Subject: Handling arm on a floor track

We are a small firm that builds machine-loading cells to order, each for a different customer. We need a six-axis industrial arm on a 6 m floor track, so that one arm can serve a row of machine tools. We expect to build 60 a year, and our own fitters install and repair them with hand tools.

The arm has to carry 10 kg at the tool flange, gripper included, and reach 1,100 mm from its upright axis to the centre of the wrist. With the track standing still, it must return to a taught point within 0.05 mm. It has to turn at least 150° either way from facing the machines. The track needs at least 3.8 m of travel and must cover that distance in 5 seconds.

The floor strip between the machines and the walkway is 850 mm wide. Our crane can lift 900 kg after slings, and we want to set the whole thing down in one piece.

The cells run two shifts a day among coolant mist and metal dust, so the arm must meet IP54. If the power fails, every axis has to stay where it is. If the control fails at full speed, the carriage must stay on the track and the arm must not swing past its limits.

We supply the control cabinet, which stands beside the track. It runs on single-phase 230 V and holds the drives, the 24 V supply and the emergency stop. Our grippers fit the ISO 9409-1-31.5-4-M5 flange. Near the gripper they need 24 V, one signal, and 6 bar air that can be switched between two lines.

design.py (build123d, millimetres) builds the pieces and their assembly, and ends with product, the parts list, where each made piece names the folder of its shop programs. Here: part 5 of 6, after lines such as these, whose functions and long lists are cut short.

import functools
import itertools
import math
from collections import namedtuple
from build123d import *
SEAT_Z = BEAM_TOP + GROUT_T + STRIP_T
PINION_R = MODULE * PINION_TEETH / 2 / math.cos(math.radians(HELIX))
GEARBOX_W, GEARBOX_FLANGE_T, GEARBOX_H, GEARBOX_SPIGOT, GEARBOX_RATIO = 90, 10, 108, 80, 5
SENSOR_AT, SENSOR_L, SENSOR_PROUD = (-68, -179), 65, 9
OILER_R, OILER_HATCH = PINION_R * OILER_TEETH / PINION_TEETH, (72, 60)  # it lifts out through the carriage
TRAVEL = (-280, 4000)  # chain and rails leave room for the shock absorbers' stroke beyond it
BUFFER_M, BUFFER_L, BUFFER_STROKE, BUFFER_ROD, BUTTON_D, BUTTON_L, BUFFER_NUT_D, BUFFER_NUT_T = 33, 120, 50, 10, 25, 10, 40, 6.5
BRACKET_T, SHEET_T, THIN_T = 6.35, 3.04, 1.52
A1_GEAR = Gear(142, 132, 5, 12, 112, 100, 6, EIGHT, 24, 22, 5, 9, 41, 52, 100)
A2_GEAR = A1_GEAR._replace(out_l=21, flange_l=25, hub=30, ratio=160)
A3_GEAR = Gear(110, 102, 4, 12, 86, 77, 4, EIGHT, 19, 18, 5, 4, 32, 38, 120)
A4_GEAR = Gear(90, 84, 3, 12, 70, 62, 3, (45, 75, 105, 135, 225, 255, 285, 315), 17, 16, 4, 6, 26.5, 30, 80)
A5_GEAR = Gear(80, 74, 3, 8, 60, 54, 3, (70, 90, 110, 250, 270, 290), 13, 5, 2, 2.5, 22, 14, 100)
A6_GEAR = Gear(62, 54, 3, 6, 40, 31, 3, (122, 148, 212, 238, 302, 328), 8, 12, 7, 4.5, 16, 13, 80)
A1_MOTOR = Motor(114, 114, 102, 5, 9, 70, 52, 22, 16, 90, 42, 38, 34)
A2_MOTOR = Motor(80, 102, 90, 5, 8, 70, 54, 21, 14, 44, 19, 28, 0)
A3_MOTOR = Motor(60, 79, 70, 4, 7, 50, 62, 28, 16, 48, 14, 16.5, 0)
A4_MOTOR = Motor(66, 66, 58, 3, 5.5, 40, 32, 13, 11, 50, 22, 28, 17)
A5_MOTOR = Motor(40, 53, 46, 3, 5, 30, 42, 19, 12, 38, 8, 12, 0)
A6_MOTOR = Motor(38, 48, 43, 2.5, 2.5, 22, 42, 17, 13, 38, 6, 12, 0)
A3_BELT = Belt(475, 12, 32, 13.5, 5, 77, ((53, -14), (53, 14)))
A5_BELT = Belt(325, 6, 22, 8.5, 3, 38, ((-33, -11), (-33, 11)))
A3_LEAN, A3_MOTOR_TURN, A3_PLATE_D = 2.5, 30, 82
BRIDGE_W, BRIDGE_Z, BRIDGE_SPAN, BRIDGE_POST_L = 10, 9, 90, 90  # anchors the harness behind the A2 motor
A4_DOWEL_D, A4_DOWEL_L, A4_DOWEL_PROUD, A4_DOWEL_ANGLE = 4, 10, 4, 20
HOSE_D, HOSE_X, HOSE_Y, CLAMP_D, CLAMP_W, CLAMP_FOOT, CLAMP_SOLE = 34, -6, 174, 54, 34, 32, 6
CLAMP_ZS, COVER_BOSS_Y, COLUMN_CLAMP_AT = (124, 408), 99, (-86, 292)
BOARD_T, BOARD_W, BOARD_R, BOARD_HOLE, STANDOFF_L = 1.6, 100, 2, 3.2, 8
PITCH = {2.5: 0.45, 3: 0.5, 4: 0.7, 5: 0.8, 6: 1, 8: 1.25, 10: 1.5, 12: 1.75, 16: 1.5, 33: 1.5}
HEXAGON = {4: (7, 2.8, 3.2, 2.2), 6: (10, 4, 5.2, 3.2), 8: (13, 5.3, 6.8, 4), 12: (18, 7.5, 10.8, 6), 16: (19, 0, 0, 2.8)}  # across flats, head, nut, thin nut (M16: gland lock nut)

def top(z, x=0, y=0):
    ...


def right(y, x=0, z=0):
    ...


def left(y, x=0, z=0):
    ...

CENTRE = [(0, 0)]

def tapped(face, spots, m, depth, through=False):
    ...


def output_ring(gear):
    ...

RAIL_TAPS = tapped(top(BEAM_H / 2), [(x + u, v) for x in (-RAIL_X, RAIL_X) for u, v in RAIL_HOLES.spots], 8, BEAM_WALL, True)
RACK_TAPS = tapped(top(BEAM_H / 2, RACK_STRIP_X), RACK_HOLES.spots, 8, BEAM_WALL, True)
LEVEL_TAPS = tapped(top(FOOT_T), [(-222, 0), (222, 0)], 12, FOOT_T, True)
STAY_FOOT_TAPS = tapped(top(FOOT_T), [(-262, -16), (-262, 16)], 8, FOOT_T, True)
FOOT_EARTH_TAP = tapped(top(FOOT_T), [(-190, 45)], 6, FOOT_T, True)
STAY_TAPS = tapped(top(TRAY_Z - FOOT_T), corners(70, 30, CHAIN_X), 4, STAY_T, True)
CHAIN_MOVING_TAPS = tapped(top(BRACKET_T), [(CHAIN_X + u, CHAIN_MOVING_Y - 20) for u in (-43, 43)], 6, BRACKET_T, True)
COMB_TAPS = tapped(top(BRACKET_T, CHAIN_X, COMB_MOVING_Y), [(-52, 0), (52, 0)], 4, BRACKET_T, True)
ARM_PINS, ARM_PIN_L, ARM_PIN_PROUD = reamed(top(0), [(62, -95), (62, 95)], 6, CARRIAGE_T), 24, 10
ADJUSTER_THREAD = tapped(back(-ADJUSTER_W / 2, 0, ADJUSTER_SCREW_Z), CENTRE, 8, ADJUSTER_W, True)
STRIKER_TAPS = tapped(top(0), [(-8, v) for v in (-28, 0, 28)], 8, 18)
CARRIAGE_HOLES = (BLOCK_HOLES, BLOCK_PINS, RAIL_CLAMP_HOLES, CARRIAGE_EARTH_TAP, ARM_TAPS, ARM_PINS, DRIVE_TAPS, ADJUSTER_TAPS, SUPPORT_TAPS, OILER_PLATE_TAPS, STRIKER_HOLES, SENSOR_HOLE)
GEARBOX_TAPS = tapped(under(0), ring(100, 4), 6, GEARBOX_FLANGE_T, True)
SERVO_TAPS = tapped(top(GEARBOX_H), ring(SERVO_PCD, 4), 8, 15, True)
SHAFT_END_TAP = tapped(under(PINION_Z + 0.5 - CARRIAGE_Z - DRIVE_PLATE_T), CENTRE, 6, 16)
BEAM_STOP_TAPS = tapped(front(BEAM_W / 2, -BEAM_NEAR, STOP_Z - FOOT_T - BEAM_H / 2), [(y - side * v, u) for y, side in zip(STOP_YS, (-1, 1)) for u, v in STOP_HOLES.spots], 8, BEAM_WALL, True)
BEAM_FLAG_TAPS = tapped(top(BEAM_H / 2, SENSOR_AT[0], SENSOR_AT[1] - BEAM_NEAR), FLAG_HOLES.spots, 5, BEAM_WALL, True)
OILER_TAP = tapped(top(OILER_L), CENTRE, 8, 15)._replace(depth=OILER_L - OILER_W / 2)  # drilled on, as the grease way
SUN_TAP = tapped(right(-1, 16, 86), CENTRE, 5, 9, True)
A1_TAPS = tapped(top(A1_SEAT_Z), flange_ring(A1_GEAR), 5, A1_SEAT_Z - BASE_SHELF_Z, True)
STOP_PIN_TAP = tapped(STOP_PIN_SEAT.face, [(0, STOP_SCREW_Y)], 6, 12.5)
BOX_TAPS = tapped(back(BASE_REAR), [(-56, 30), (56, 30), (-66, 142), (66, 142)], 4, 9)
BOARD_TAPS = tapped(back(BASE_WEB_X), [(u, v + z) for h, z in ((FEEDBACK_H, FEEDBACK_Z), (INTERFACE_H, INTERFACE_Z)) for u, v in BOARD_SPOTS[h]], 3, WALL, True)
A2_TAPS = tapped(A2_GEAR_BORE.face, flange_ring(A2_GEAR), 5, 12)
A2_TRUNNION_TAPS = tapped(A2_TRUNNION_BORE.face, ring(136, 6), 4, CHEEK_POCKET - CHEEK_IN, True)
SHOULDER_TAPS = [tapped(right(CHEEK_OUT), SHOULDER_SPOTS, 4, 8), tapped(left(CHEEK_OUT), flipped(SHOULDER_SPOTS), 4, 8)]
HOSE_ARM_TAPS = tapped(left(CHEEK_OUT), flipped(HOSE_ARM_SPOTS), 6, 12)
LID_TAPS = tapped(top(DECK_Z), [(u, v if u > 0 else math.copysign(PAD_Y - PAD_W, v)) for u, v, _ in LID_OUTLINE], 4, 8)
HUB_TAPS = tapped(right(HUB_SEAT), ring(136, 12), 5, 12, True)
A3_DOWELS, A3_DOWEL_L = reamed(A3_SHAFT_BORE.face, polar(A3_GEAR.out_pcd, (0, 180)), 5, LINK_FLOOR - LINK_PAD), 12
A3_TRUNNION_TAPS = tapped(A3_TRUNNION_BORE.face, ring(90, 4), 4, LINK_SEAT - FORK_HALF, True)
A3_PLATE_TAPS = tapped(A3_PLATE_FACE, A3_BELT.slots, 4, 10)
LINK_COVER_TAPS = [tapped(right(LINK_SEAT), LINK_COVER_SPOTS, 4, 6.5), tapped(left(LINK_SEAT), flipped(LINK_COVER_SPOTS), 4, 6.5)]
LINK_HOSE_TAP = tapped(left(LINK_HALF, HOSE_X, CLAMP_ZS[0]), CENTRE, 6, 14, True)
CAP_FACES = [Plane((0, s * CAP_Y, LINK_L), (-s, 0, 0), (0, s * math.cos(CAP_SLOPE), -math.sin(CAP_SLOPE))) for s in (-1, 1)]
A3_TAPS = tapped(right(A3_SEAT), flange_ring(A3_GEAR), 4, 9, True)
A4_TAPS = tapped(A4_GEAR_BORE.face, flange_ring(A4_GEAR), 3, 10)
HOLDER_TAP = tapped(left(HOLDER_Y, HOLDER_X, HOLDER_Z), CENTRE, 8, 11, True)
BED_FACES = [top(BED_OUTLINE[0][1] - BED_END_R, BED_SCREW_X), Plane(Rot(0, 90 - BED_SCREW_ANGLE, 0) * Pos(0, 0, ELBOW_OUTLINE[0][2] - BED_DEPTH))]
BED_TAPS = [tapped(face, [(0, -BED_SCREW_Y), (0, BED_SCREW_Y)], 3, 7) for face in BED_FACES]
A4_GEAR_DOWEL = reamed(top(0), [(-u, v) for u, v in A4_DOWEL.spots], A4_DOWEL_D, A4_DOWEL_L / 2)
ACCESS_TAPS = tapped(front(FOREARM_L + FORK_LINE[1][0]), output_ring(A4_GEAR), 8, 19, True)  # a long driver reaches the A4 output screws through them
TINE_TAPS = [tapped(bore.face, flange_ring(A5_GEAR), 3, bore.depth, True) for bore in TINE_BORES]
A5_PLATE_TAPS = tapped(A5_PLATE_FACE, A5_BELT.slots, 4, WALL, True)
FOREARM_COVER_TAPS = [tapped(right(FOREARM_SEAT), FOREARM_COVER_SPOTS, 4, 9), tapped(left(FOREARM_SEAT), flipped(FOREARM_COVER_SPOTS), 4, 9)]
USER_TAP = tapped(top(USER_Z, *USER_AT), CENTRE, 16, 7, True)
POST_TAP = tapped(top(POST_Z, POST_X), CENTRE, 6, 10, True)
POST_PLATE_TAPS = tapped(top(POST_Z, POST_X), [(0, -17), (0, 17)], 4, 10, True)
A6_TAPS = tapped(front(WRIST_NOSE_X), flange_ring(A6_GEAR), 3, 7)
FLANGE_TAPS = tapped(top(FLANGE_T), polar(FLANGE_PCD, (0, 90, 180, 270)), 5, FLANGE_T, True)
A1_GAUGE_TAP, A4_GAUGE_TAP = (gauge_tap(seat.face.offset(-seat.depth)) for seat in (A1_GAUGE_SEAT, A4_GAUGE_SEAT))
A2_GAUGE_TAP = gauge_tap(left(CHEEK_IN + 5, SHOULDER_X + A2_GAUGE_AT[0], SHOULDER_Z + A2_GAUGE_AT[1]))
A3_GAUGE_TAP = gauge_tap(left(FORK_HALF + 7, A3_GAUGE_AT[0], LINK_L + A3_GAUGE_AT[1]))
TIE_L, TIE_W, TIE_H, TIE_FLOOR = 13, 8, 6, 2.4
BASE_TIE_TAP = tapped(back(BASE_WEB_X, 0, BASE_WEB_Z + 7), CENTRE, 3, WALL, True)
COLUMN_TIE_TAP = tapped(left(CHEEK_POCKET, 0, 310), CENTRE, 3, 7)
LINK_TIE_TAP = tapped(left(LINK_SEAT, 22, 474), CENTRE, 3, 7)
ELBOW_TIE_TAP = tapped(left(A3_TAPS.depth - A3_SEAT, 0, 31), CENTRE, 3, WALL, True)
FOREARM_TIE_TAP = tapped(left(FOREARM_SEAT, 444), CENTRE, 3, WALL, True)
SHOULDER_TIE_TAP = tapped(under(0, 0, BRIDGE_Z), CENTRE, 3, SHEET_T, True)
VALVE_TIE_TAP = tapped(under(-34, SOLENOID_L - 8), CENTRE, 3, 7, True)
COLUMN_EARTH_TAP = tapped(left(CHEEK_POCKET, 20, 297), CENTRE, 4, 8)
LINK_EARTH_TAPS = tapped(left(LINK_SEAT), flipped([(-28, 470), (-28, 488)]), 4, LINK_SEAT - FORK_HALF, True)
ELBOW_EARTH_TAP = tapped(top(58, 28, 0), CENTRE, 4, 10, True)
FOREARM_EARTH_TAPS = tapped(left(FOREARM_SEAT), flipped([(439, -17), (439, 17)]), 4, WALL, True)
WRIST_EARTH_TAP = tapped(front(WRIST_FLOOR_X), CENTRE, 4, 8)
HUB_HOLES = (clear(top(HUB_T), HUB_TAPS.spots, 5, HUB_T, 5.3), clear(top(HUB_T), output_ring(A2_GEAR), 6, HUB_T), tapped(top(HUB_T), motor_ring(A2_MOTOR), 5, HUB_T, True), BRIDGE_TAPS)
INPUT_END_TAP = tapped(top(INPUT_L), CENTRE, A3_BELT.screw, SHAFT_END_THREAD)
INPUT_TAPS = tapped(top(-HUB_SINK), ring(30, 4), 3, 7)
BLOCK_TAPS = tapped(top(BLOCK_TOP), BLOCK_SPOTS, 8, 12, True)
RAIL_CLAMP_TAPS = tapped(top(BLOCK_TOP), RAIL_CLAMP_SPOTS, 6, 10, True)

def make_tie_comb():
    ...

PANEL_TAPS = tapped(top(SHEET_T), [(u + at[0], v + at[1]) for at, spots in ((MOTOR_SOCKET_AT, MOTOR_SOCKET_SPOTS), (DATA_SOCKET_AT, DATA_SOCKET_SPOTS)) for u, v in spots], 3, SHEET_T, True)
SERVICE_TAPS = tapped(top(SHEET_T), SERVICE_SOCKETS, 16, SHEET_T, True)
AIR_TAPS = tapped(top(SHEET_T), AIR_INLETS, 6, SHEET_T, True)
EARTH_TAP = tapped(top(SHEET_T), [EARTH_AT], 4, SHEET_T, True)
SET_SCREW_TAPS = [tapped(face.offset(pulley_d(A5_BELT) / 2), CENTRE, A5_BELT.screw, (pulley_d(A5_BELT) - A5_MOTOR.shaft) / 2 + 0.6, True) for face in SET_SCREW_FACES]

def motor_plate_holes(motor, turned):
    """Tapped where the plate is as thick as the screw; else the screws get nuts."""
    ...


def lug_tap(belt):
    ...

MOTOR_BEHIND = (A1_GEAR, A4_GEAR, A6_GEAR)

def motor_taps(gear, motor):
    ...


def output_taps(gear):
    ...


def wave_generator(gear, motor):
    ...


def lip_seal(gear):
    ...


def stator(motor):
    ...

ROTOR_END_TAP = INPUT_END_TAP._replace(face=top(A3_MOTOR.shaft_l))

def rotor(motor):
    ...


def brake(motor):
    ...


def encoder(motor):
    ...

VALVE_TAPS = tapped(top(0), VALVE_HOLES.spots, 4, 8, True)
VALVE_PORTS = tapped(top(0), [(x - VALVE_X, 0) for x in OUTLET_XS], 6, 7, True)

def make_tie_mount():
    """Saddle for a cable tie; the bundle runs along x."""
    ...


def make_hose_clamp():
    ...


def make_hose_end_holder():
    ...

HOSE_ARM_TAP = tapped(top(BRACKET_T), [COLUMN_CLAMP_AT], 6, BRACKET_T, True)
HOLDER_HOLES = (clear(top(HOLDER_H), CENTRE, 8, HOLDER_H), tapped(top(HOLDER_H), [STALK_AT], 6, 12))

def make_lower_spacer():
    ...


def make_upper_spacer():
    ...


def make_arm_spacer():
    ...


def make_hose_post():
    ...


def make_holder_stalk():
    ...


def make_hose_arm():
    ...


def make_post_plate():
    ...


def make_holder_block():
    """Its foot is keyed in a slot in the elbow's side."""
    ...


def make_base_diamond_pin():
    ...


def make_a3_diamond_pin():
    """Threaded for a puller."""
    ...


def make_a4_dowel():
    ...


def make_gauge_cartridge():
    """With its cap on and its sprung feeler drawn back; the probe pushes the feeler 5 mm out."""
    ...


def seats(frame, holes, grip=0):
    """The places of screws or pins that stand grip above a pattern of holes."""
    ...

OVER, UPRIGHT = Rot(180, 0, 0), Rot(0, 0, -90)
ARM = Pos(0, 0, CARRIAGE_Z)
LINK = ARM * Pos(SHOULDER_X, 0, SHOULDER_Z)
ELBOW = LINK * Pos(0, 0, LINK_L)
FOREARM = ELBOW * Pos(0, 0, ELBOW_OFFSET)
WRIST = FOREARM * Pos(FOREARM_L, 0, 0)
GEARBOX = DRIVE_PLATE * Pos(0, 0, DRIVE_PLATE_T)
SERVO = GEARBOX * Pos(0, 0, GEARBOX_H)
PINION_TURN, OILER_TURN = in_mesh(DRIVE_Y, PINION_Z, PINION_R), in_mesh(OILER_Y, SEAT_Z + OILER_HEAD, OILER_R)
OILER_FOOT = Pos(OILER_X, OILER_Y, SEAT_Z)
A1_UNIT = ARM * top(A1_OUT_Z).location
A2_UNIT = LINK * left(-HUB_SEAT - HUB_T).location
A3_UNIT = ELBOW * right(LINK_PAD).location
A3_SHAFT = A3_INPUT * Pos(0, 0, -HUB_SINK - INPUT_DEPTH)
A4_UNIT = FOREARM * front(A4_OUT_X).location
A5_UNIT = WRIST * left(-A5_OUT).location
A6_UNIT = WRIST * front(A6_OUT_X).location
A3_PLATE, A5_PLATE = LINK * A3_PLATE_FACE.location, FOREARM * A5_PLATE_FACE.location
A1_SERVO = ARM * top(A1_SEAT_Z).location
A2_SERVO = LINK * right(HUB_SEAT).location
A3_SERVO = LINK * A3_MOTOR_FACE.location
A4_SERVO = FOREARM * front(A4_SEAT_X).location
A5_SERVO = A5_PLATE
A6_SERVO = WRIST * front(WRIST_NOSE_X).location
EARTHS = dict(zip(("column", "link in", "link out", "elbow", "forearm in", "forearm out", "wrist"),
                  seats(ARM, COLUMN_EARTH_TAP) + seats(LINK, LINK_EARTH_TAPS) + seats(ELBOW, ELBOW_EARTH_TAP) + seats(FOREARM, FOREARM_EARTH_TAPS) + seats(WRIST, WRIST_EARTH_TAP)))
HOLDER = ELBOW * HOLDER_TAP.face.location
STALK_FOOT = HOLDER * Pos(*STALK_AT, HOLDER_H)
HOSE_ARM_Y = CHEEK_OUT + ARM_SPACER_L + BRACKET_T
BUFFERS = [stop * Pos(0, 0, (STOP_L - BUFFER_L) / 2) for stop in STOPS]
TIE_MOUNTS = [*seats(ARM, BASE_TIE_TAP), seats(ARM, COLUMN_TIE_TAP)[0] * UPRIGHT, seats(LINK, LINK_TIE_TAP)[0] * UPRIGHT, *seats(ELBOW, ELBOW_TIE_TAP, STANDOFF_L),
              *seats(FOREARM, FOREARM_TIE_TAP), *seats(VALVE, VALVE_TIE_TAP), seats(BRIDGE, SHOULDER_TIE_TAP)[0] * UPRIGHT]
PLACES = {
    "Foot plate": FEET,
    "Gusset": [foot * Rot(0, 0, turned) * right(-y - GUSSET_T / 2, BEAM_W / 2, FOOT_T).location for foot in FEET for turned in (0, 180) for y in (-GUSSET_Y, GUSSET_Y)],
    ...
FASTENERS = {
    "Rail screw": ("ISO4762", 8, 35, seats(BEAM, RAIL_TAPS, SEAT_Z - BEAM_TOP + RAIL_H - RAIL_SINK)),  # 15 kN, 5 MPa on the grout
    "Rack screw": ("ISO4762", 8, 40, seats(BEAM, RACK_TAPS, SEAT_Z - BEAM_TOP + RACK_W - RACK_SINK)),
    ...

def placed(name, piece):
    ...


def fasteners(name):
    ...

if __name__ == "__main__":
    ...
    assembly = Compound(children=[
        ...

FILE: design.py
        A6_UNIT * wave_generator(A6_GEAR, A6_MOTOR),  # A6 wave generator-1
        A6_UNIT * lip_seal(A6_GEAR),  # A6 lip seal-1
        A6_SERVO * stator(A6_MOTOR),  # A6 stator-1
        A6_SERVO * rotor(A6_MOTOR),  # A6 rotor-1
        A6_SERVO * brake(A6_MOTOR),  # A6 brake-1
        A6_SERVO * encoder(A6_MOTOR),  # A6 encoder-1
        *placed("Gauge cartridge", make_gauge_cartridge()),  # Gauge cartridge
        *placed("Hose clamp", make_hose_clamp()),  # Hose clamp
        *placed("Hose end holder", make_hose_end_holder()),  # Hose end holder
        *placed("Arm spacer", make_arm_spacer()),  # Arm spacer
        ARM * right(-HOSE_ARM_Y).location * make_hose_arm(),  # Hose arm-1
        LINK * LINK_HOSE_TAP.face.location * make_lower_spacer(),  # Lower spacer-1
        LINK * left(COVER_BOSS_Y, HOSE_X, CLAMP_ZS[1]).location * make_upper_spacer(),  # Upper spacer-1
        HOLDER * make_holder_block(),  # Holder block-1
        STALK_FOOT * make_holder_stalk(),  # Holder stalk-1
        FOREARM * POST_TAP.face.location * make_post_plate(),  # Post plate-1
        FOREARM * POST_TAP.face.location * Pos(0, 0, SHEET_T) * make_hose_post(),  # Hose post-1
        *placed("Tie mount", make_tie_mount()),  # Tie mount
        *placed("Tie comb", make_tie_comb()),  # Tie comb
        *fasteners("Rail screw"),  # Rail screw
        *fasteners("Rack screw"),  # Rack screw
        *fasteners("Rack pin"),  # Rack pin
        *fasteners("Levelling screw"),  # Levelling screw
        *fasteners("Stay screw"),  # Stay screw
        *fasteners("Tray screw"),  # Tray screw
        *fasteners("Fixed end screw"),  # Fixed end screw
        *fasteners("Fixed end nut"),  # Fixed end nut
        *fasteners("Comb nut"),  # Comb nut
        *fasteners("Moving end screw"),  # Moving end screw
        *fasteners("Comb screw"),  # Comb screw
        *fasteners("Block screw"),  # Block screw
        *fasteners("Rail clamp screw"),  # Rail clamp screw
        *fasteners("Block pin"),  # Block pin
        *fasteners("Striker screw"),  # Striker screw
        *fasteners("Stop screw"),  # Stop screw
        *fasteners("Flag screw"),  # Flag screw
        *fasteners("Hub clamp screw"),  # Hub clamp screw
        *fasteners("Support screw"),  # Support screw
        *fasteners("Oiler plate screw"),  # Oiler plate screw
        *fasteners("Switch nut"),  # Switch nut
        *fasteners("Pinion screw"),  # Pinion screw
        *fasteners("Gearbox screw"),  # Gearbox screw
        *fasteners("Drive washer"),  # Drive washer
        *fasteners("Drive screw"),  # Drive screw
        *fasteners("Servo screw"),  # Servo screw
        *fasteners("Adjuster screw"),  # Adjuster screw
        *fasteners("Mesh screw"),  # Mesh screw
        *fasteners("Mesh locknut"),  # Mesh locknut
        *fasteners("Base pin"),  # Base pin
        seats(ARM, ARM_PINS, ARM_PIN_PROUD)[1] * OVER * Rot(0, 0, 90) * make_base_diamond_pin(),  # Base diamond pin-1
        *fasteners("Base washer"),  # Base washer
        *fasteners("Base bolt"),  # Base bolt
        *fasteners("Board screw"),  # Board screw
        *fasteners("Box screw"),  # Box screw
        *fasteners("Panel screw"),  # Panel screw
        *fasteners("Socket screw"),  # Socket screw
        *fasteners("Service nut"),  # Service nut
        *fasteners("Bulkhead nut"),  # Bulkhead nut
        *fasteners("Earth nut"),  # Earth nut
        *fasteners("Bonding lock washer"),  # Bonding lock washer
        *fasteners("Bonding screw"),  # Bonding screw
        *fasteners("Earth lock washer"),  # Earth lock washer
        *fasteners("Earth screw"),  # Earth screw
        *fasteners("Link earth screw"),  # Link earth screw
        *fasteners("Stop pin washer"),  # Stop pin washer
        *fasteners("Stop pin screw"),  # Stop pin screw
        *fasteners("A1 motor screw"),  # A1 motor screw
        *fasteners("A1 gear screw"),  # A1 gear screw
        *fasteners("A1 output screw"),  # A1 output screw
        *fasteners("Lid screw"),  # Lid screw
        *fasteners("A2 motor screw"),  # A2 motor screw
        *fasteners("Hub screw"),  # Hub screw
        *fasteners("A2 gear screw"),  # A2 gear screw
        *fasteners("A2 output screw"),  # A2 output screw
        *fasteners("Bridge screw"),  # Bridge screw
        *fasteners("A2 trunnion screw"),  # A2 trunnion screw
        *fasteners("Right shoulder screw"),  # Right shoulder screw
        *fasteners("Left shoulder screw"),  # Left shoulder screw
        *fasteners("A3 gear screw"),  # A3 gear screw
        *fasteners("A3 output screw"),  # A3 output screw
        *fasteners("A3 dowel"),  # A3 dowel
        seats(LINK, A3_DOWELS, -A3_DOWEL_L)[1] * make_a3_diamond_pin(),  # A3 diamond pin-1
        *fasteners("A3 input screw"),  # A3 input screw
        *fasteners("A3 trunnion screw"),  # A3 trunnion screw
        *fasteners("A3 motor screw"),  # A3 motor screw
        *fasteners("A3 motor nut"),  # A3 motor nut
        *fasteners("A3 pulley screw"),  # A3 pulley screw
        *fasteners("A3 clamp sleeve"),  # A3 clamp sleeve
        *fasteners("A3 clamp screw"),  # A3 clamp screw
        *fasteners("A3 abutment pin"),  # A3 abutment pin
        *fasteners("A3 tension screw"),  # A3 tension screw
        *fasteners("A3 locknut"),  # A3 locknut
        *fasteners("A3 belt cover screw"),  # A3 belt cover screw
        *fasteners("A3 cable cover screw"),  # A3 cable cover screw
        *fasteners("Elbow cover screw"),  # Elbow cover screw
        *fasteners("A4 motor screw"),  # A4 motor screw
        *fasteners("A4 gear screw"),  # A4 gear screw
        seats(A4_UNIT, A4_GEAR_DOWEL, -A4_DOWEL_PROUD)[0] * Rot(0, 0, -A4_DOWEL_ANGLE) * make_a4_dowel(),  # A4 dowel-1
        *fasteners("A4 output washer"),  # A4 output washer
        *fasteners("A4 output screw"),  # A4 output screw
        *fasteners("Access plug"),  # Access plug
        *fasteners("A5 gear screw"),  # A5 gear screw
        *fasteners("A5 output screw"),  # A5 output screw
        *fasteners("A5 trunnion screw"),  # A5 trunnion screw
        *fasteners("A5 motor screw"),  # A5 motor screw
        *fasteners("A5 set screw"),  # A5 set screw
        *fasteners("A5 clamp screw"),  # A5 clamp screw
        *fasteners("A5 abutment pin"),  # A5 abutment pin
        *fasteners("A5 tension screw"),  # A5 tension screw
        *fasteners("A5 locknut"),  # A5 locknut
        *fasteners("A5 belt cover screw"),  # A5 belt cover screw
        *fasteners("A5 cable cover screw"),  # A5 cable cover screw
        *fasteners("Valve screw"),  # Valve screw
        *fasteners("A6 motor screw"),  # A6 motor screw
        *fasteners("A6 gear screw"),  # A6 gear screw
        *fasteners("Flange screw"),  # Flange screw
        *fasteners("Tie screw"),  # Tie screw
        *fasteners("Bridge tie screw"),  # Bridge tie screw
        *fasteners("Hose arm screw"),  # Hose arm screw
        *fasteners("Column clamp screw"),  # Column clamp screw
        *fasteners("Lower clamp screw"),  # Lower clamp screw
        *fasteners("Upper clamp screw"),  # Upper clamp screw
        *fasteners("Upper clamp washer"),  # Upper clamp washer
        *fasteners("Upper clamp nut"),  # Upper clamp nut
        *fasteners("Stalk screw"),  # Stalk screw
        *fasteners("Holder screw"),  # Holder screw
        *fasteners("Post screw"),  # Post screw
        *fasteners("Post plate screw"),  # Post plate screw
    ])

    def every(*names):
        """All copies of these pieces."""
        return [f"{name}-{k + 1}" for name in names for k in range(len(PLACES.get(name) or (FASTENERS[name][3] if name in FASTENERS else [name])))]

    def some(name, *numbers):
        return [f"{name}-{k}" for k in numbers]

    def threads(*patterns):
        return [{"male": False, "d": h.tap, "pitch": PITCH[h.tap], "from": list(h.face.from_local_coords((u, v, 0))), "to": list(h.face.from_local_coords((u, v, -h.thread)))}
                for h in patterns if h.tap for u, v in h.spots]

    def male(d, pitch, z0, z1):
        return [{"male": True, "d": d, "pitch": pitch, "from": [0, 0, z0], "to": [0, 0, z1]}]

    def bought(name, finish, material, grams, tapped_holes=()):
        return {"bought": name, "finish": finish, "material": material, "grams": grams, **({"threads": tapped_holes} if tapped_holes else {})}

    def point(frame, *local):
        return [round(v, 2) for v in (frame * Pos(*local)).position]

    def way(frame, *local):
        return [round(v, 4) for v in (frame * Pos(*local)).position - frame.position]

    # The castings are A356-T6: solution-treated, quenched and aged to 70 HB or more before any cut. The shop lists the grade without its temper
    STEEL, CAST, ALLOY, SHEET_ALLOY, HARD = "mild steel S235", "aluminium A356", "aluminium 6061-T6", "aluminium 5052-H32", "bearing steel 100Cr6"
    GREEN, BLACK, PALE, GREY, BEAM_GREY = "#b4dc28 paint", "#262626 paint", "#ccd2ee paint", "#77797f paint", "#b9b6b0 paint"
    # Made pieces: material, finish, tapped holes
    made = {
        "Beam": ("structural steel S355", BEAM_GREY, BEAM_STOP_TAPS, BEAM_FLAG_TAPS, RAIL_TAPS, RACK_TAPS), "Foot plate": (STEEL, PALE, LEVEL_TAPS, STAY_FOOT_TAPS, FOOT_EARTH_TAP), "Gusset": (STEEL, PALE),
        "Rail strip": (STEEL, BEAM_GREY), "Rack strip": (STEEL, BEAM_GREY), "Datum bar": (STEEL, BEAM_GREY), "Stop block": (STEEL, BEAM_GREY), "Home flag": (STEEL, BEAM_GREY),
        "Tray stay": (STEEL, PALE, STAY_TAPS), "Near tray": (STEEL, PALE), "Middle tray": (STEEL, PALE), "Far tray": (STEEL, PALE),
        "Carriage plate": (STEEL, PALE, *CARRIAGE_HOLES), "Chain support": ("structural steel S355", PALE, CHAIN_MOVING_TAPS, COMB_TAPS), "Striker": (STEEL, "blackened steel", STRIKER_TAPS),
        "Oiler axle": ("free-cutting steel 11SMnPb30", "blackened steel", OILER_TAP), "Oiler plate": (STEEL, "white paint"),
        "Gearbox plate": (STEEL, "zinc steel"), "Adjusting block": (STEEL, "zinc steel", ADJUSTER_THREAD),
        "Pinion": ("alloy steel 42CrMo4", "steel"), "End washer": ("free-cutting steel 11SMnPb30", "blackened steel"),
        "Base": (CAST, BLACK, A1_TAPS, BOX_TAPS, BOARD_TAPS, BASE_TIE_TAP, STOP_PIN_TAP), "Stop pin": ("structural steel S355", "blackened steel"), "Connector box": ("PA12", BLACK), "Box gasket": ("foam", "black foam"),
        "Connector plate": (STEEL, BLACK, PANEL_TAPS, SERVICE_TAPS, AIR_TAPS, EARTH_TAP), "Feedback board": ("FR4", "green"), "Interface board": ("FR4", "green"),
        "Column": (CAST, GREEN, A2_TAPS, A2_TRUNNION_TAPS, *SHOULDER_TAPS, HOSE_ARM_TAPS, LID_TAPS, A1_GAUGE_TAP, A2_GAUGE_TAP, COLUMN_TIE_TAP, COLUMN_EARTH_TAP), "Deck lid": (SHEET_ALLOY, GREEN),
        "A1 guard tube": ("acetal (POM)", "white plastic"), "A4 guard tube": ("acetal (POM)", "white plastic"), "Tie bridge": (STEEL, "zinc steel", SHOULDER_TIE_TAP),
        "Buffer pad": ("rubber NBR", "#d8e060 rubber"), "Valve gasket": ("rubber NBR", "black rubber"),
        "Stop pad": ("rubber NBR", "#d8e060 rubber"), "Shoulder gasket": ("foam", "black foam"), "Right shoulder cover": ("PA12", GREEN), "Left shoulder cover": ("PA12", GREEN),
        "A2 hub": ("steel C45", "blackened steel", *HUB_HOLES), "A2 trunnion": (ALLOY, "aluminium"),
        "Link arm": (CAST, GREEN, HUB_TAPS, A3_TRUNNION_TAPS, A3_PLATE_TAPS, *LINK_COVER_TAPS, LINK_HOSE_TAP, A3_GAUGE_TAP, LINK_TIE_TAP, LINK_EARTH_TAPS), "Link gasket": ("foam", "black foam"),
        "A3 belt cover": ("PA12", GREEN), "A3 cable cover": ("PA12", GREEN), "Elbow cap": ("PA12", BLACK),
        "A3 motor plate": (STEEL, "zinc steel", motor_plate_holes(A3_MOTOR, A3_MOTOR_TURN), lug_tap(A3_BELT)), "A3 pulley": (ALLOY, "aluminium"),
        "Pulley washer": ("free-cutting steel 11SMnPb30", "blackened steel"), "A3 pilot ring": ("steel C45", "blackened steel"),
        "A3 input shaft": ("steel C45", "blackened steel", INPUT_END_TAP), "A3 trunnion": (ALLOY, "aluminium"), "Elbow housing": (CAST, GREEN, A3_TAPS, A4_TAPS, *BED_TAPS, HOLDER_TAP, ELBOW_TIE_TAP, ELBOW_EARTH_TAP), "Elbow cover": ("PA12", GREEN),
        "Forearm": (CAST, GREEN, *TINE_TAPS, A5_PLATE_TAPS, *FOREARM_COVER_TAPS, USER_TAP, POST_TAP, POST_PLATE_TAPS, A4_GAUGE_TAP, FOREARM_TIE_TAP, FOREARM_EARTH_TAPS, ACCESS_TAPS),
        "Forearm gasket": ("foam", "black foam"), "A5 belt cover": ("PA12", GREEN), "A5 cable cover": ("PA12", GREEN),
        "A5 motor plate": (STEEL, "zinc steel", motor_plate_holes(A5_MOTOR, 0), lug_tap(A5_BELT)), "A5 pulley": (ALLOY, "aluminium", *SET_SCREW_TAPS),

        "A5 trunnion": (ALLOY, "aluminium"), "Wrist body": (CAST, GREEN, A6_TAPS, WRIST_EARTH_TAP), "Nose ring": (ALLOY, GREEN), "Tool flange": ("steel C45", "nickel", FLANGE_TAPS),
        "Arm spacer": (ALLOY, GREY), "Hose arm": (STEEL, GREY, HOSE_ARM_TAP), "Lower spacer": (ALLOY, GREY), "Upper spacer": (ALLOY, GREY),
        "Holder block": (ALLOY, "aluminium", *HOLDER_HOLES), "Holder stalk": (ALLOY, BLACK), "Post plate": (STEEL, BLACK), "Hose post": (ALLOY, GREY),
    }
    pieces = {name: {"folder": name.lower().replace(" ", "_"), "material": material, "finish": finish, **({"threads": threads(*taps)} if taps else {})}
              for name, (material, finish, *taps) in made.items()}
    for name, (standard, m, length, _) in FASTENERS.items():
        size = f"{m}x{length}" if standard in ("ISO2338", "TAPPING") else f"M{m}x{length}" if length else "M12x1" if name == "Switch nut" else f"M{m}"
        pieces[name] = {"bought": f"{standard} {size}"}
    guide = "profile rail linear guide HGR30 x 5000 with HGH30HA ball blocks and wipers"
    gearbox = "planetary gearbox, 90 mm frame, one stage 5:1"
    absorber = "self-compensating hydraulic shock absorber M33x1.5, stroke 50, 330 J, with return spring"
    servo = "AC servo motor 130 frame 230 V 1.3 kW 8.3 N m with 24 V brake and 23-bit absolute encoder"
    pieces |= {
        "Earth lock washer": bought("serrated lock washer DIN 6798 A 4.3", "zinc steel", "spring steel", 0.14),
        **{name: bought("large washer ISO 7093 6.4 x 18", "zinc steel", STEEL, 2.8) for name in ("Upper clamp washer", "Stop pin washer")},
        "Bonding lock washer": bought("serrated lock washer DIN 6798 A 6.4", "zinc steel", "spring steel", 0.35), "A3 clamp sleeve": bought("steel spacer sleeve 4.3 x 8 x 7", "zinc steel", STEEL, 2),
        "Service nut": bought("lock nut M16x1.5, 19 across flats", "nickel", "brass C360", 2.6, threads(tapped(top(HEXAGON[16][3]), CENTRE, 16, HEXAGON[16][3], True))),
        "Breather": bought("sintered bronze breather M6", "brass", "sintered bronze", 5, male(6, 1, 0, -7)),
        **{f"{name} grout": bought(f"steel-filled epoxy levelling compound, 1 litre for a {name.lower()} strip", BEAM_GREY, "resin", 1600) for name in ("Rail", "Rack")},
        "Rail": bought(guide, "steel", HARD, 22350), "Ball block": bought(guide, "#9a9fb8 paint", HARD, 1160, threads(BLOCK_TAPS)),
        "Rail clamp": bought("pneumatic clamp for profile rail HGR30, closed by 6 bar air, opened by springs, 1.7 kN, with push-in port for 4 mm hose", "#9a9fb8 paint", "steel C45", 900, threads(RAIL_CLAMP_TAPS)),
        "Rack": bought("helical rack module 3, right hand, 29 x 29 x 1000, teeth hardened and ground, dowel holes pre-drilled 7.7", "#d2f028 paint", "steel C45", 5700),
        "Buffer": bought(absorber, "blackened steel", "steel C45", 540, male(BUFFER_M, PITCH[BUFFER_M], 0, BUFFER_L)), "Buffer rod": bought(absorber, "chrome", "steel C45", 90),
        "Buffer nut": bought("slotted lock nut M33x1.5", "blackened steel", "steel C45", 19, threads(tapped(top(BUFFER_NUT_T), CENTRE, BUFFER_M, BUFFER_NUT_T, True))),
        "Rack pin": bought("pull dowel DIN 7979 D 8 x 36", "steel", HARD, 13), "A3 dowel": bought("pull dowel DIN 7979 D 5 x 12", "steel", HARD, 1.5),
        "Base diamond pin": bought("diamond dowel pin 6 x 24, shank ground to r6, head 10 long", "steel", HARD, 4.4),
        "A3 diamond pin": bought("diamond dowel pin 5 x 12, shank ground to r6, head 5 long, tapped M3", "steel", HARD, 1.2),
        "A4 dowel": bought("diamond dowel pin 4 x 10, shank ground to r6, head 4 long", "steel", HARD, 0.8),
        "Oiler screw": bought("hollow screw M8 x 14 with grease nipple and cap", "blackened steel", "steel C45", 17, male(8, PITCH[8], 0, -14)),
        "Energy chain": bought("energy chain 45 x 100 R100, lidded links, with end brackets", "#ccd2ee plastic", "PA6-GF30", 6500),
        "Tie comb": bought("strain relief comb for energy chains, 5 teeth", "#ccd2ee plastic", "PA6-GF30", 20),
        "Oiler wheel": bought("felt lubricating pinion, module 3, 16 teeth, left hand, on a nylon hub", "grey felt", "felt", 30), "Key": bought("parallel key DIN 6885 A 6x6x45", "steel", "steel C45", 12),
        "A3 key": bought("parallel key DIN 6885 A 5x5x10", "steel", "steel C45", 1.8),
        "Home switch": bought("inductive proximity switch M12x1, 5 mm, PNP, 24 V", "black plastic", "brass C360", 30, male(12, 1, 0, 6 - SENSOR_L)),
        "Gearbox housing": bought(gearbox, "#8e8e8a paint", "steel C45", 3000, threads(SERVO_TAPS, GEARBOX_TAPS)), "Gearbox carrier": bought(gearbox, "steel", "steel C45", 900, threads(SHAFT_END_TAP)),
        "Gearbox sun": bought(gearbox, "steel", "steel C45", 350, threads(SUN_TAP)), "Track motor": bought(servo, "#dcdcd8 paint", ALLOY, 4700), "Track rotor": bought(servo, "steel", "steel C45", 2400),
        "Track brake": bought(servo, "#dcdcd8 paint", "steel C45", 1600), "Track encoder": bought(servo, "#f2f2f2 paint", ALLOY, 300),
        "Motor socket": bought("heavy-duty bulkhead socket with male insert, 42 crimp pins 250 V 10 A", BLACK, "zinc", 150), "Data socket": bought("M17 flange socket, 4 pins", "nickel", "zinc", 30),
        "Service socket": bought("M12 panel socket, 4 contacts", "nickel", "brass C360", 15, male(16, 1.5, 0, -8)),
        "User socket": bought("M12 panel socket, 4 contacts, black, with flying leads", "black plastic", "brass C360", 15, male(16, 1.5, 0, -8)),
        "Air inlet": bought("push-in bulkhead reducer M6, 4 mm hose outside and 3 mm inside", "nickel", "brass C360", 8, male(6, 1, 0, -12)),
        "Air outlet": bought("push-in fitting M6 for 4 mm hose, round body with 3 mm hexagon socket", "black plastic", "brass C360", 6, male(6, 1, 0, -5)),
        "Valve block": bought("5/2 solenoid valve 24 V 1 W", "aluminium", ALLOY, 80, threads(VALVE_TAPS, VALVE_PORTS, VALVE_TIE_TAP)),
        "Standoff": bought("hexagon spacer M3 x 8, male and female", "brass", "brass C360", 2, male(3, 0.5, 0, -6) + threads(tapped(top(STANDOFF_L), CENTRE, 3, 6, True))),
        "Bridge post": bought("hexagon spacer M4 x 90, male and female", "zinc steel", STEEL, 29, male(4, 0.7, 0, -8) + threads(tapped(top(BRIDGE_POST_L), CENTRE, 4, 8, True))),
        "Gauge cartridge": bought("mastering gauge cartridge M5 with sprung feeler and cap", GREEN, "steel C45", 3, male(5, 0.8, 0, -6)),
        "Stop sleeve": bought("rubber buffer sleeve 24 x 18 x 28, 90 Shore A", "black rubber", "rubber NBR", 7),
        "A1 guard bush": bought("dry-running flanged polymer bush 30 x 34 x 9", "grey plastic", "PA6", 4), "A4 guard bush": bought("dry-running flanged polymer bush 15 x 17 x 5", "grey plastic", "PA6", 0.6),
        "Hose clamp": bought("hinged conduit holder NW29", "black plastic", "PA6", 50), "Tie mount": bought("cable tie mount for an M3 screw", "white plastic", "PA6", 0.5),
        "Hose end holder": bought("ball-joint conduit end holder NW29", "black plastic", "PA6", 110),
        "A3 belt": bought("toothed belt 475-5M-12", "black rubber", "rubber CR", 22), "A5 belt": bought("toothed belt 325-5M-6", "black rubber", "rubber CR", 8),
    }
    for axis, number, grams in (("A2", 61822, 500), ("A3", 61812, 105), ("A5", 61806, 26), ("A3 input", 61809, 40)):
        pieces |= {f"{axis} bearing {part} ring": bought(f"sealed ball bearing {number}-2RS C3", "steel", HARD, grams * share) for part, share in (("outer", 0.65), ("inner", 0.35))}
    # Each arm axis: unit, motor, the unit's size and grams, the motor's watts and grams
    units = {"A1": (A1_GEAR, A1_MOTOR, 32, 3300, 750, 3600), "A2": (A2_GEAR, A2_MOTOR, 32, 3300, 750, 2600), "A3": (A3_GEAR, A3_MOTOR, 25, 1600, 400, 1600),
             "A4": (A4_GEAR, A4_MOTOR, 20, 950, 200, 750), "A5": (A5_GEAR, A5_MOTOR, 17, 380, 100, 520), "A6": (A6_GEAR, A6_MOTOR, 14, 300, 100, 450)}
    for axis, (gear, motor, size, gear_grams, watts, motor_grams) in units.items():
        reducer = f"strain wave reducer {axis}, size {size}, {gear.ratio}:1, oil-filled, with crossed-roller bearing, input bearings and lip seal"
        drive = f"AC servo motor {axis} 230 V {watts} W{', hollow shaft,' * bool(motor.bore)} with 24 V brake and absolute encoder"
        pieces |= {
            f"{axis} flexspline": bought(reducer, GREEN if axis == "A6" else "steel", "alloy steel 42CrMo4", 0.5 * gear_grams, threads(motor_taps(gear, motor)) if gear in MOTOR_BEHIND else ()),
            f"{axis} circular spline": bought(reducer, "blackened steel", "alloy steel 42CrMo4", 0.36 * gear_grams, threads(output_taps(gear))),
            f"{axis} wave generator": bought(reducer, "steel", HARD, 0.14 * gear_grams, threads(INPUT_TAPS) * (gear is A3_GEAR)),
            f"{axis} lip seal": bought(reducer, "black rubber", "rubber NBR", size / 8),
            f"{axis} stator": bought(drive, "black paint", ALLOY, 0.5 * motor_grams), f"{axis} rotor": bought(drive, "steel", "steel C45", 0.22 * motor_grams, threads(ROTOR_END_TAP) * (motor is A3_MOTOR)),
            f"{axis} brake": bought(drive, "dark grey paint", "steel C45", 0.23 * motor_grams), f"{axis} encoder": bought(drive, "#a82820 plastic", "PBT-GF30", 0.05 * motor_grams),
        }

    def case(axis):
        return [f"{axis} stator", f"{axis} brake", f"{axis} encoder", f"{axis} motor screw"]

    def cup(axis):
        return [f"{axis} flexspline", f"{axis} lip seal", f"{axis} gear screw"]

    def earth_screws(*spots):
        return [copy for k, spot in enumerate(EARTHS) if spot in spots for copy in (f"Earth lock washer-{k + 2}", f"Link earth screw-{k + 1}")]

    bodies = {
        "track": every("Beam"),
        "carriage": every("Carriage plate", "Energy chain", "Ball block", "Block screw", "Block pin", "Rail clamp", "Rail clamp screw", "Chain support", "Support screw", "Moving end screw", "Striker", "Striker screw", "Oiler axle", "Oiler screw",
                          "Oiler plate", "Oiler plate screw", "Home switch", "Switch nut", "Gearbox plate", "Gearbox housing", "Gearbox screw", "Drive washer", "Drive screw",
                          "Adjusting block", "Adjuster screw", "Mesh screw", "Mesh locknut", "Track motor", "Track brake", "Track encoder", "Servo screw",
                          "Base", "Base pin", "Base diamond pin", "Base washer", "Base bolt", "Box gasket", "Connector box", "Box screw", "Connector plate", "Panel screw", "Motor socket", "Data socket", "Socket screw",
                          "Service socket", "Service nut", "Air inlet", "Breather", "Bulkhead nut", "Earth screw", "Earth nut", "Stop pin", "Stop sleeve", "Stop pin washer", "Stop pin screw",
                          "Feedback board", "Interface board", "Board screw", "A1 guard bush", *case("A1"), *cup("A1")) + every("Standoff")[:-1]
        + ["Earth lock washer-1", "Bonding lock washer-2", "Bonding screw-2", "Tie mount-1", "Tie screw-1", "Tie comb-2", "Comb screw-3", "Comb screw-4"],
        "pinion": every("Gearbox carrier", "Key", "Pinion", "End washer", "Pinion screw"),
        "track rotor": every("Track rotor", "Gearbox sun", "Hub clamp screw"),
        "oiler": every("Oiler wheel"),
        "near buffer": some("Buffer rod", 1), "far buffer": some("Buffer rod", 2),
        "column": every("Column", "A1 circular spline", "A1 output screw", "A1 guard tube", "Deck lid", "Lid screw", "Stop pad", "Shoulder gasket", "Right shoulder cover", "Left shoulder cover",
                        "Right shoulder screw", "Left shoulder screw", *cup("A2"), "A2 trunnion", "A2 trunnion screw", "A2 bearing inner ring",
                        "Arm spacer", "Hose arm", "Hose arm screw", "Column clamp screw") + some("Hose clamp", 1) + some("Gauge cartridge", 1, 2) + earth_screws("column") + ["Tie mount-2", "Tie screw-2"],
        "link arm": every("Link arm", "A2 hub", "Hub screw", "A2 circular spline", "A2 output screw", *case("A2"), "A2 bearing outer ring", *case("A3"), "A3 motor plate", "A3 motor nut", "A3 clamp sleeve", "A3 clamp screw",
                          "A3 abutment pin", "A3 tension screw", "A3 locknut", "A3 belt", "A3 circular spline", "A3 output screw", "A3 dowel", "A3 diamond pin", "A3 trunnion", "A3 trunnion screw",
                          "A3 bearing inner ring", "A3 input bearing outer ring", "A3 pilot ring", "Bridge post", "Tie bridge", "Bridge screw", "Bridge tie screw",
                          "Link gasket", "A3 belt cover", "A3 cable cover", "A3 belt cover screw", "A3 cable cover screw", "Elbow cap",
                          "Lower spacer", "Upper spacer", "Lower clamp screw", "Upper clamp screw", "Upper clamp washer", "Upper clamp nut") + some("Hose clamp", 2, 3)
        + some("Buffer pad", 1, 2) + ["Gauge cartridge-3", "Tie mount-3", "Tie screw-3", "Tie mount-7"] + earth_screws("link in", "link out"),
        "elbow": every("Elbow housing", "Elbow cover", "Elbow cover screw", *cup("A3"), "A3 bearing outer ring", *case("A4"), *cup("A4"), "Holder screw", "Holder block", "Holder stalk", "Stalk screw", "A4 guard bush")
        + ["Hose end holder-1", "Standoff-9", "Tie mount-4", "Tie screw-4"] + earth_screws("elbow"),
        "forearm": every("Forearm", "A4 circular spline", "A4 dowel", "A4 output washer", "A4 output screw", "A4 guard tube", *case("A5"), "A5 motor plate", "A5 clamp screw", "A5 abutment pin", "A5 tension screw", "A5 locknut",
                         "A5 belt", *cup("A5"), "A5 trunnion", "A5 trunnion screw", "A5 bearing inner ring", "Forearm gasket", "A5 belt cover", "A5 cable cover", "A5 belt cover screw",
                         "A5 cable cover screw", "Valve block", "Valve gasket", "Valve screw", "Access plug", "Air outlet", "User socket", "Post plate", "Post plate screw", "Hose post", "Post screw")
        + some("Buffer pad", 3, 4) + some("Tie mount", 5, 6) + some("Tie screw", 5, 6) + ["Gauge cartridge-4"] + earth_screws("forearm in", "forearm out"),
        "wrist": every("Wrist body", "A5 circular spline", "A5 output screw", "A5 bearing outer ring", *case("A6"), *cup("A6"), "Nose ring") + earth_screws("wrist"),
        "flange": every("Tool flange", "A6 circular spline", "Flange screw"),
        **{f"{axis} rotor": every(f"{axis} rotor", f"{axis} wave generator") for axis in ("A1", "A2", "A4", "A6")},
        "A3 rotor": ["A3 rotor-1", "A3 pulley-1", "Pulley washer-1", "A3 pulley screw-1"],
        "A3 input": every("A3 wave generator", "A3 input shaft", "A3 key", "A3 input screw", "A3 input bearing inner ring") + ["A3 pulley-2", "Pulley washer-2", "A3 pulley screw-2"],
        "A5 rotor": ["A5 rotor-1", "A5 pulley-1", *some("A5 set screw", 1, 2)],
        "A5 input": ["A5 wave generator-1", "A5 pulley-2", *some("A5 set screw", 3, 4)],
    }

    def hinge(name, on, moves, frame, axis, span=None):
        return {"name": name, "type": "hinge", "on": on, "moves": moves, "at": point(frame, 0, 0, 0), "axis": axis, **({"range": span} if span else {})}

    X, Y, Z, BACK, RIGHT, DOWN = [1, 0, 0], [0, 1, 0], [0, 0, 1], [-1, 0, 0], [0, -1, 0], [0, 0, -1]
    joints = [
        {"name": "track", "type": "slide", "on": "track", "moves": "carriage", "at": [0, 0, SEAT_Z], "axis": Y, "range": list(TRAVEL)},
        hinge("A1", "carriage", "column", A1_UNIT, Z, [-170, 170]), hinge("A2", "column", "link arm", LINK, Y, [-100, 135]), hinge("A3", "link arm", "elbow", ELBOW, Y, [-210, 66]),
        hinge("A4", "elbow", "forearm", A4_UNIT, X, [-185, 185]), hinge("A5", "forearm", "wrist", WRIST, Y, [-120, 120]), hinge("A6", "wrist", "flange", A6_UNIT, X, [-350, 350]),
        hinge("pinion", "carriage", "pinion", GEARBOX, Z), hinge("track rotor", "carriage", "track rotor", SERVO, Z), hinge("oiler", "carriage", "oiler", OILER_FOOT, Z),
        *({"name": name, "type": "slide", "on": "track", "moves": name, "at": point(place, 0, 0, BUFFER_L), "axis": way(place, 0, 0, -1), "range": [0, BUFFER_STROKE], "holds_by": [f"Buffer-{k}", f"Buffer rod-{k}"]}
          for k, (name, place) in enumerate(zip(("near buffer", "far buffer"), BUFFERS), 1)),
        hinge("A1 rotor", "carriage", "A1 rotor", A1_SERVO, Z), hinge("A2 rotor", "link arm", "A2 rotor", A2_SERVO, Y), hinge("A3 input", "link arm", "A3 input", A3_UNIT, Y),
        hinge("A3 rotor", "link arm", "A3 rotor", A3_SERVO, Y), hinge("A4 rotor", "elbow", "A4 rotor", A4_SERVO, X), hinge("A5 input", "forearm", "A5 input", A5_UNIT, Y),
        hinge("A5 rotor", "forearm", "A5 rotor", A5_SERVO, Y), hinge("A6 rotor", "wrist", "A6 rotor", A6_SERVO, X),
    ]
    # With the cup held, the ring follows the wave generator at ratio + 1; with the ring held, the cup runs against it
    couples = [
        {"follows": "pinion", "drive": "track", "ratio": -math.degrees(1 / PINION_R), "between": ["Pinion-1", "Rack-2"]},  # it runs on along Rack-3 to Rack-6
        {"follows": "track rotor", "drive": "pinion", "ratio": GEARBOX_RATIO, "between": ["Gearbox sun-1", "Gearbox carrier-1"], "unit": True},
        {"follows": "oiler", "drive": "track", "ratio": -math.degrees(1 / OILER_R), "between": ["Oiler wheel-1", "Rack-2"]},
        *({"follows": f"{axis} {part}", "drive": axis, "ratio": units[axis][0].ratio + 1, "between": [f"{axis} wave generator-1", f"{axis} circular spline-1"], "unit": True}
          for axis, part in (("A1", "rotor"), ("A4", "rotor"), ("A5", "input"), ("A6", "rotor"))),
        *({"follows": f"{axis} {part}", "drive": axis, "ratio": -units[axis][0].ratio, "between": [f"{axis} wave generator-1", f"{axis} flexspline-1"], "unit": True}
          for axis, part in (("A2", "rotor"), ("A3", "input"))),
        *({"follows": f"{axis} rotor", "drive": f"{axis} input", "between": some(f"{axis} pulley", 1, 2), "belt": f"{axis} belt-1"} for axis in ("A3", "A5")),
    ]
    joins = [
        *([copy, "Beam-1", "weld"] for copy in every("Foot plate", "Gusset")),  # MAG fillet welds
        *([copy, bed, "glue"] for bed, strip, bar in zip(every("Rail grout", "Rack grout"), every("Rail strip", "Rack strip"), every("Datum bar")) for copy in ("Beam-1", strip, bar)),
        *([bar, strip, "glue"] for strip, bar in zip(every("Rail strip", "Rack strip"), every("Datum bar"))),
        *([f"Gusset-{k + 1}", f"Foot plate-{k // 4 + 1}", "weld"] for k in range(24)),
        ["Track rotor-1", "Gearbox sun-1", "clamp"],  # the gearbox's own clamping hub
        *([f"{axis} bearing outer ring-1", f"{housing}-1", "press"] for axis, housing in (("A2", "Link arm"), ("A3", "Elbow housing"), ("A5", "Wrist body"))),
        ["A3 input bearing inner ring-1", "A3 input shaft-1", "press"], *([f"{axis} guard bush-1", f"{axis} encoder-1", "press"] for axis in ("A1", "A4")),
        *([copy, "Carriage plate-1", "press"] for copy in every("Base pin", "Base diamond pin", "Block pin")), *([copy, "Rack strip-1", "press"] for copy in every("Rack pin")),
        *([copy, "Link arm-1", "press"] for copy in every("A3 dowel", "A3 diamond pin", "A3 abutment pin")), ["A5 abutment pin-1", "Forearm-1", "press"],
        ["A4 dowel-1", "Forearm-1", "press"], ["A1 guard tube-1", "Column-1", "press"], ["A4 guard tube-1", "Forearm-1", "press"],
        *([copy, f"{on}-1", "glue"] for copy, on in zip(every("Stop pad", "Buffer pad"), ("Deck lid", "Deck lid", "Column", "Link arm", "Link arm", "Forearm", "Forearm"))),
        ["Stop sleeve-1", "Stop pin-1", "glue"], ["Elbow cap-1", "A3 belt cover-1", "snap"], ["Elbow cap-2", "A3 cable cover-1", "snap"],
    ]

    def put(what, direction=None, travel=60):
        copies = what if isinstance(what, list) else [what] if what[0] == "@" else every(what)
        return {"put": copies, **({"from": direction, "travel": travel} if direction else {})}

    def each(names, direction, travel=60):
        return [put(name, direction, travel) for name in names.split(", ")]

    def group(name, *steps):
        return {"group": name, "steps": list(steps)}

    def reducer(axis):
        return every(f"{axis} flexspline", f"{axis} circular spline", f"{axis} wave generator", f"{axis} lip seal")

    def motor(axis):
        return every(f"{axis} stator", f"{axis} rotor", f"{axis} brake", f"{axis} encoder")

    def bearing(axis):
        return every(f"{axis} bearing outer ring", f"{axis} bearing inner ring")

    def geared_motor(axis, direction):
        bush = [put(f"{axis} guard bush", direction)] * bool(units[axis][1].bore)
        return group(f"{axis} drive", put(reducer(axis)), put(motor(axis), direction), *bush, put(f"{axis} motor screw", direction, 110))

    def earthed(direction, *spots):
        return [put([copy], direction, 100) for copy in earth_screws(*spots)]

    def pulley_on(axis, k):
        if axis == "A3":
            return [put(some(name, k), RIGHT) for name in ("A3 pulley", "Pulley washer", "A3 pulley screw")]
        return [put(some("A5 pulley", k), RIGHT), *({"put": some("A5 set screw", n), "path": [way(FASTENERS["A5 set screw"][3][n - 1], 0, 0, 12 + 2 * k), [0, -30, 0]]} for n in (2 * k - 1, 2 * k))]

    def belt_drive(axis, plate):
        along, against = way(plate, 1, 0, 0), way(plate, -1, 0, 0)
        nuts, sleeves = ([put(name, RIGHT)] * (axis == "A3") for name in ("A3 motor nut", "A3 clamp sleeve"))
        return [group(f"{axis} drive", put(f"{axis} motor plate"), put(f"{axis} tension screw", against, 25), put(f"{axis} locknut", along, 20), put(motor(axis), Y),
                      put(f"{axis} motor screw", Y, 120), *nuts, *pulley_on(axis, 1)),
                put(f"{axis} abutment pin", RIGHT), put(f"@{axis} drive", RIGHT, 140), *sleeves, put(f"{axis} clamp screw", RIGHT)]

    order = [
        put("Foot plate"), *each("Beam, Gusset, Rail grout, Rack grout, Rail strip, Rack strip, Datum bar, Home flag, Flag screw", Z, 220), *each("Stop block, Stop screw", X), put("Levelling screw", Z, 220),
        *(step for k, (out, back_way) in enumerate(((Y, RIGHT), (RIGHT, Y)), 1)
          for step in (put([f"Buffer-{k}", f"Buffer rod-{k}"], out, 90), put(some("Buffer nut", 2 * k - 1), out, 110), put(some("Buffer nut", 2 * k), back_way))),
        *each("Rail, Rail screw", Z), put(some("Ball block", 2, 4), RIGHT, 1100), put("Rail clamp", RIGHT, 900), put(some("Ball block", 1, 3), RIGHT, 700),
        # The racks are set by a dial on a ball block and a gauge rack across each joint; only then are their dowel holes reamed
        *(put(some("Rack", k + 1), Z) for k in range(6)), *each("Rack screw, Rack pin", Z),
        *each("Tray stay, Stay screw, Near tray, Middle tray, Far tray, Tray screw", Z, 260),
        group("carriage", put("Carriage plate"), *each("Base pin, Base diamond pin", Z), *each("Block pin, Striker", DOWN), put("Striker screw", Z),
              put("Home switch", Z, 80), put(some("Switch nut", 2), DOWN)),
        put("@carriage", Z, 150), *each("Block screw, Rail clamp screw", Z),
        group("oiler", put("Oiler axle"), *each("Oiler wheel, Oiler plate, Oiler screw", Z, 70)), {"put": ["@oiler"], "path": [[-6.2, 0, 0], [0, 0, 120]]}, put("Oiler plate screw", Z), put(some("Switch nut", 1), Z),
        group("track gear", put(every("Gearbox housing", "Gearbox carrier", "Gearbox sun")), *each("Gearbox plate, Gearbox screw", DOWN, 100),
              put("Key", way(PINION_TURN, 1, 0, 0), 90), *each("Pinion, End washer, Pinion screw", DOWN, 70)),
        {"put": ["@track gear"], "path": [[-8, 0, 0], [0, 0, 120]]}, *each("Drive washer, Drive screw", Z, 40), *each("Adjusting block, Adjuster screw", Z),
        group("mesh screw", put("Mesh screw"), put("Mesh locknut", X)), put("@mesh screw", BACK),
        put(every("Track motor", "Track rotor", "Track brake", "Track encoder"), Z), put("Servo screw", Z, 230), put("Hub clamp screw", RIGHT, 80),
        *each("Chain support, Support screw, Tie comb, Comb screw", Z), {"put": every("Energy chain"), "in_place": "opened"}, *each("Fixed end screw, Moving end screw", Z, 80),
        *each("Fixed end nut, Comb nut", DOWN, 20), *each("Bonding lock washer, Bonding screw", Z),
        put("Base", Z), put(some("Base washer", 1, 3), Y), put(some("Base washer", 2, 4), RIGHT), put("Base bolt", Z, 230),
        put(["Tie mount-1"], BACK, 100), put(["Tie screw-1"], BACK, 100), put(every("Standoff")[:-1], BACK, 100), *each("Feedback board, Interface board, Board screw", BACK, 100),
        geared_motor("A1", DOWN), put("@A1 drive", Z, 150), put("A1 gear screw", Z),
        group("column", put("Column"), put("A1 guard tube", DOWN)), put("@column", Z, 160), put("A1 output screw", Z, 420),
        *each("Stop pin, Stop sleeve, Stop pin washer, Stop pin screw", Z),
        group("link", put("Link arm"), put(bearing("A2"), Y), *each("A2 hub, Hub screw", RIGHT), put(some("Buffer pad", 1, 2), Z, 240)),
        *each("Deck lid, Lid screw, Stop pad", Z, 220), put("@link", Z, 220), put(reducer("A2"), RIGHT), put("A2 gear screw", RIGHT),
        *({"put": [copy], "path": [[0, 40, 0], way(A2_UNIT, -u / 5, -v / 5, 0), [0, 140, 0]]} for copy, (u, v) in zip(every("A2 output screw"), output_ring(A2_GEAR))),
        put(motor("A2"), Y, 180), *each("A2 motor screw, Bridge post, Tie bridge, Bridge screw", Y, 180), put(["Tie mount-7"], Y), put("Bridge tie screw", Y),
        *each("A2 trunnion, A2 trunnion screw", Y),
        group("elbow", put("Elbow housing"), put(reducer("A3"), RIGHT), put("A3 gear screw", RIGHT),
              put(["Standoff-9"], Y, 90), put(["Tie mount-4"], Y, 90), put(["Tie screw-4"], Y, 90), put(bearing("A3"), Y), geared_motor("A4", BACK), put("@A4 drive", X, 100), put("A4 gear screw", X)),
        {"put": ["@elbow"], "from": Z, "travel": 160}, group("A3 input", put("A3 input shaft"), put(bearing("A3 input"), Y), put("A3 key", way(A3_SHAFT, 1, 0, 0), 30)),
        *each("A3 pilot ring, A3 dowel, A3 diamond pin, A3 output screw, @A3 input, A3 input screw", RIGHT), *each("A3 trunnion, A3 trunnion screw", Y),
        *belt_drive("A3", A3_PLATE), put("A3 belt", RIGHT), *pulley_on("A3", 2),
        group("forearm", put("Forearm"), *each("A4 dowel, A4 guard tube", BACK)), put("@forearm", X, 120),
        *(step for k in range(1, len(A4_GEAR.out_angles) + 1) for step in (  # each goes in through the side window with its washer on
            group(f"A4 screw {k}", put(some("A4 output screw", k)), put(some("A4 output washer", k), BACK, 20)),
            {"put": [f"@A4 screw {k}"], "path": [[60, 0, 0], [0, 0, -output_ring(A4_GEAR)[k - 1][1]], [0, 90, 0]]})),
        put("Access plug", X, 130), put(some("Buffer pad", 3, 4), X, 130),
        group("valve", put("Valve block"), put(["Tie mount-6"], DOWN), put(["Tie screw-6"], DOWN), put("Valve gasket", Z)), {"put": ["@valve"], "path": [[0, 0, -25], [0, 90, 0]]}, *each("Valve screw, Air outlet, User socket", Z),
        group("wrist", put("Wrist body"), *earthed(X, "wrist"), geared_motor("A6", BACK), put("@A6 drive", X, 100), put(bearing("A5"), Y), *each("Nose ring, A6 gear screw, Tool flange, Flange screw", X)),
        put("@wrist", X, 120), put(reducer("A5"), RIGHT), put("A5 gear screw", RIGHT), put("A5 output screw", Y, 100), *each("A5 trunnion, A5 trunnion screw", Y),
        *belt_drive("A5", A5_PLATE), *pulley_on("A5", 2), {"put": every("A5 belt"), "in_place": "wound"},
        put(some("Tie mount", 2, 3, 5), Y), put(some("Tie screw", 2, 3, 5), Y), *earthed(Y, "column", "link in", "link out", "forearm in", "forearm out"), *earthed(Z, "elbow"),
        *each("Box gasket, Connector box, Box screw", BACK, 80),
        group("panel", put("Connector plate"), *each("Motor socket, Data socket, Socket screw, Service socket, Air inlet, Breather", BACK), put(["Earth lock washer-1"], BACK), put("Earth screw", BACK),
              *each("Service nut, Bulkhead nut, Earth nut", X, 20)), *each("@panel, Panel screw", BACK),
        put(["Shoulder gasket-1", "Link gasket-1", "Forearm gasket-1"], RIGHT), put(["Shoulder gasket-2", "Link gasket-2", "Forearm gasket-2"], Y),
        *each("Right shoulder cover, Right shoulder screw, A3 belt cover, A3 belt cover screw, A5 belt cover, A5 belt cover screw", RIGHT),
        group("cable cover", put("A3 cable cover"), put("Upper spacer", Y), put(some("Hose clamp", 3), Y), put("Upper clamp screw", Y, 140), *each("Upper clamp washer, Upper clamp nut", RIGHT)),
        *each("Left shoulder cover, Left shoulder screw, @cable cover, A3 cable cover screw, A5 cable cover, A5 cable cover screw", Y),
        put("Elbow cover", [-0.6, 0, 0.8]), *(put(some("Elbow cover screw", 2 * k + 1, 2 * k + 2), list(face.z_dir)) for k, face in enumerate(BED_FACES)),
        *(put(some("Elbow cap", k + 1), list(face.z_dir), 20) for k, face in enumerate(CAP_FACES)),
        *each("Arm spacer, Hose arm, Hose arm screw, Lower spacer", Y, 90), put(some("Hose clamp", 1, 2), Y), *each("Column clamp screw, Lower clamp screw", Y, 180),
        *each("Holder block, Holder screw, Holder stalk, Hose end holder, Stalk screw", Y, 110),
        *each("Post plate, Post plate screw, Hose post, Post screw", Z), put(some("Gauge cartridge", 1, 4), RIGHT), put(some("Gauge cartridge", 2, 3), Y),
    ]

    # The controller stands in a cabinet of its own; its emergency stop cuts all seven drives and drops the brakes.
    # Rails, all from the cabinet through the energy chain:
    #   seven inverter outputs, 230 V: track 9 A (Servo power cable); A1 and A2 4 A, A3 2.6 A, A4 1.6 A, A5 and A6 1 A (Motor socket)
    #   seven brake outputs, 24 V: track 0.9 A (Servo brake cable); A1 to A6 0.4 A each (Motor socket)
    #   24 V logic, 2.5 A behind a 4 A breaker: home switch (its own lead); Data socket and interface board;
    #     behind its 3 A fuse the valve and the user socket, behind its 1 A fuse the feedback board and both service sockets
    #   5 V, 1 A, from the feedback board: six encoders, each with an RS-485 channel on a screened twisted pair; the track's encoder has its own screened cable
    # An interlock loop runs through pins 37 and 42 of the Motor socket: with the plug off, the cabinet's drives are off.
    # Track, carriage and connector plate each have an earth wire from the cabinet. A bonding wire goes on from the plate to a screw on every link, 0.07 ohm to the wrist;
    # each motor has its earth core besides.
    # Air, 6 bar: Air inlet, inner hose, valve, two outlets on the forearm; the valve vents into the arm, and the arm through the breather.
    # A second hose feeds the rail clamp, from a 3/2 valve of its own that stands by the cabinet.
    def end(copy, by, frame, at, out, row=None, **more):
        return {"on": copy, "by": by, "at": point(frame, *at), "out": way(frame, *out), **({"row": way(frame, *row)} if row else {}), **more}

    def tie(copy, frame, at, along=(1, 0, 0)):
        return {"tie": copy, "at": point(frame, *at), "along": way(frame, *along)}

    def saddle(number, bundle, dip=0):
        return tie(f"Tie mount-{number}", TIE_MOUNTS[number - 1], (0, 0, TIE_H + (bundle + dip * TIE_L) / 2), (1, 0, -dip))

    def fork(frame, at, along):
        return {"at": point(frame, *at), "along": way(frame, *along)}

    def led(frame, *spots):
        return [point(frame, *spot) for spot in spots]

    def contacts(copy, frame, spots, z, by="ferrule"):
        """The back of a panel socket."""
        return end(copy, by, frame, (0, 0, z), (0, 0, -1), pins={str(k + 1): point(frame, u, v, z) for k, (u, v) in enumerate(spots)})

    def plug(board, ref, **more):
        return {"board": f"{board} board-1", "ref": ref, **more}

    def sleeved(*via):
        return {"via": list(via), "cover": "braid"}
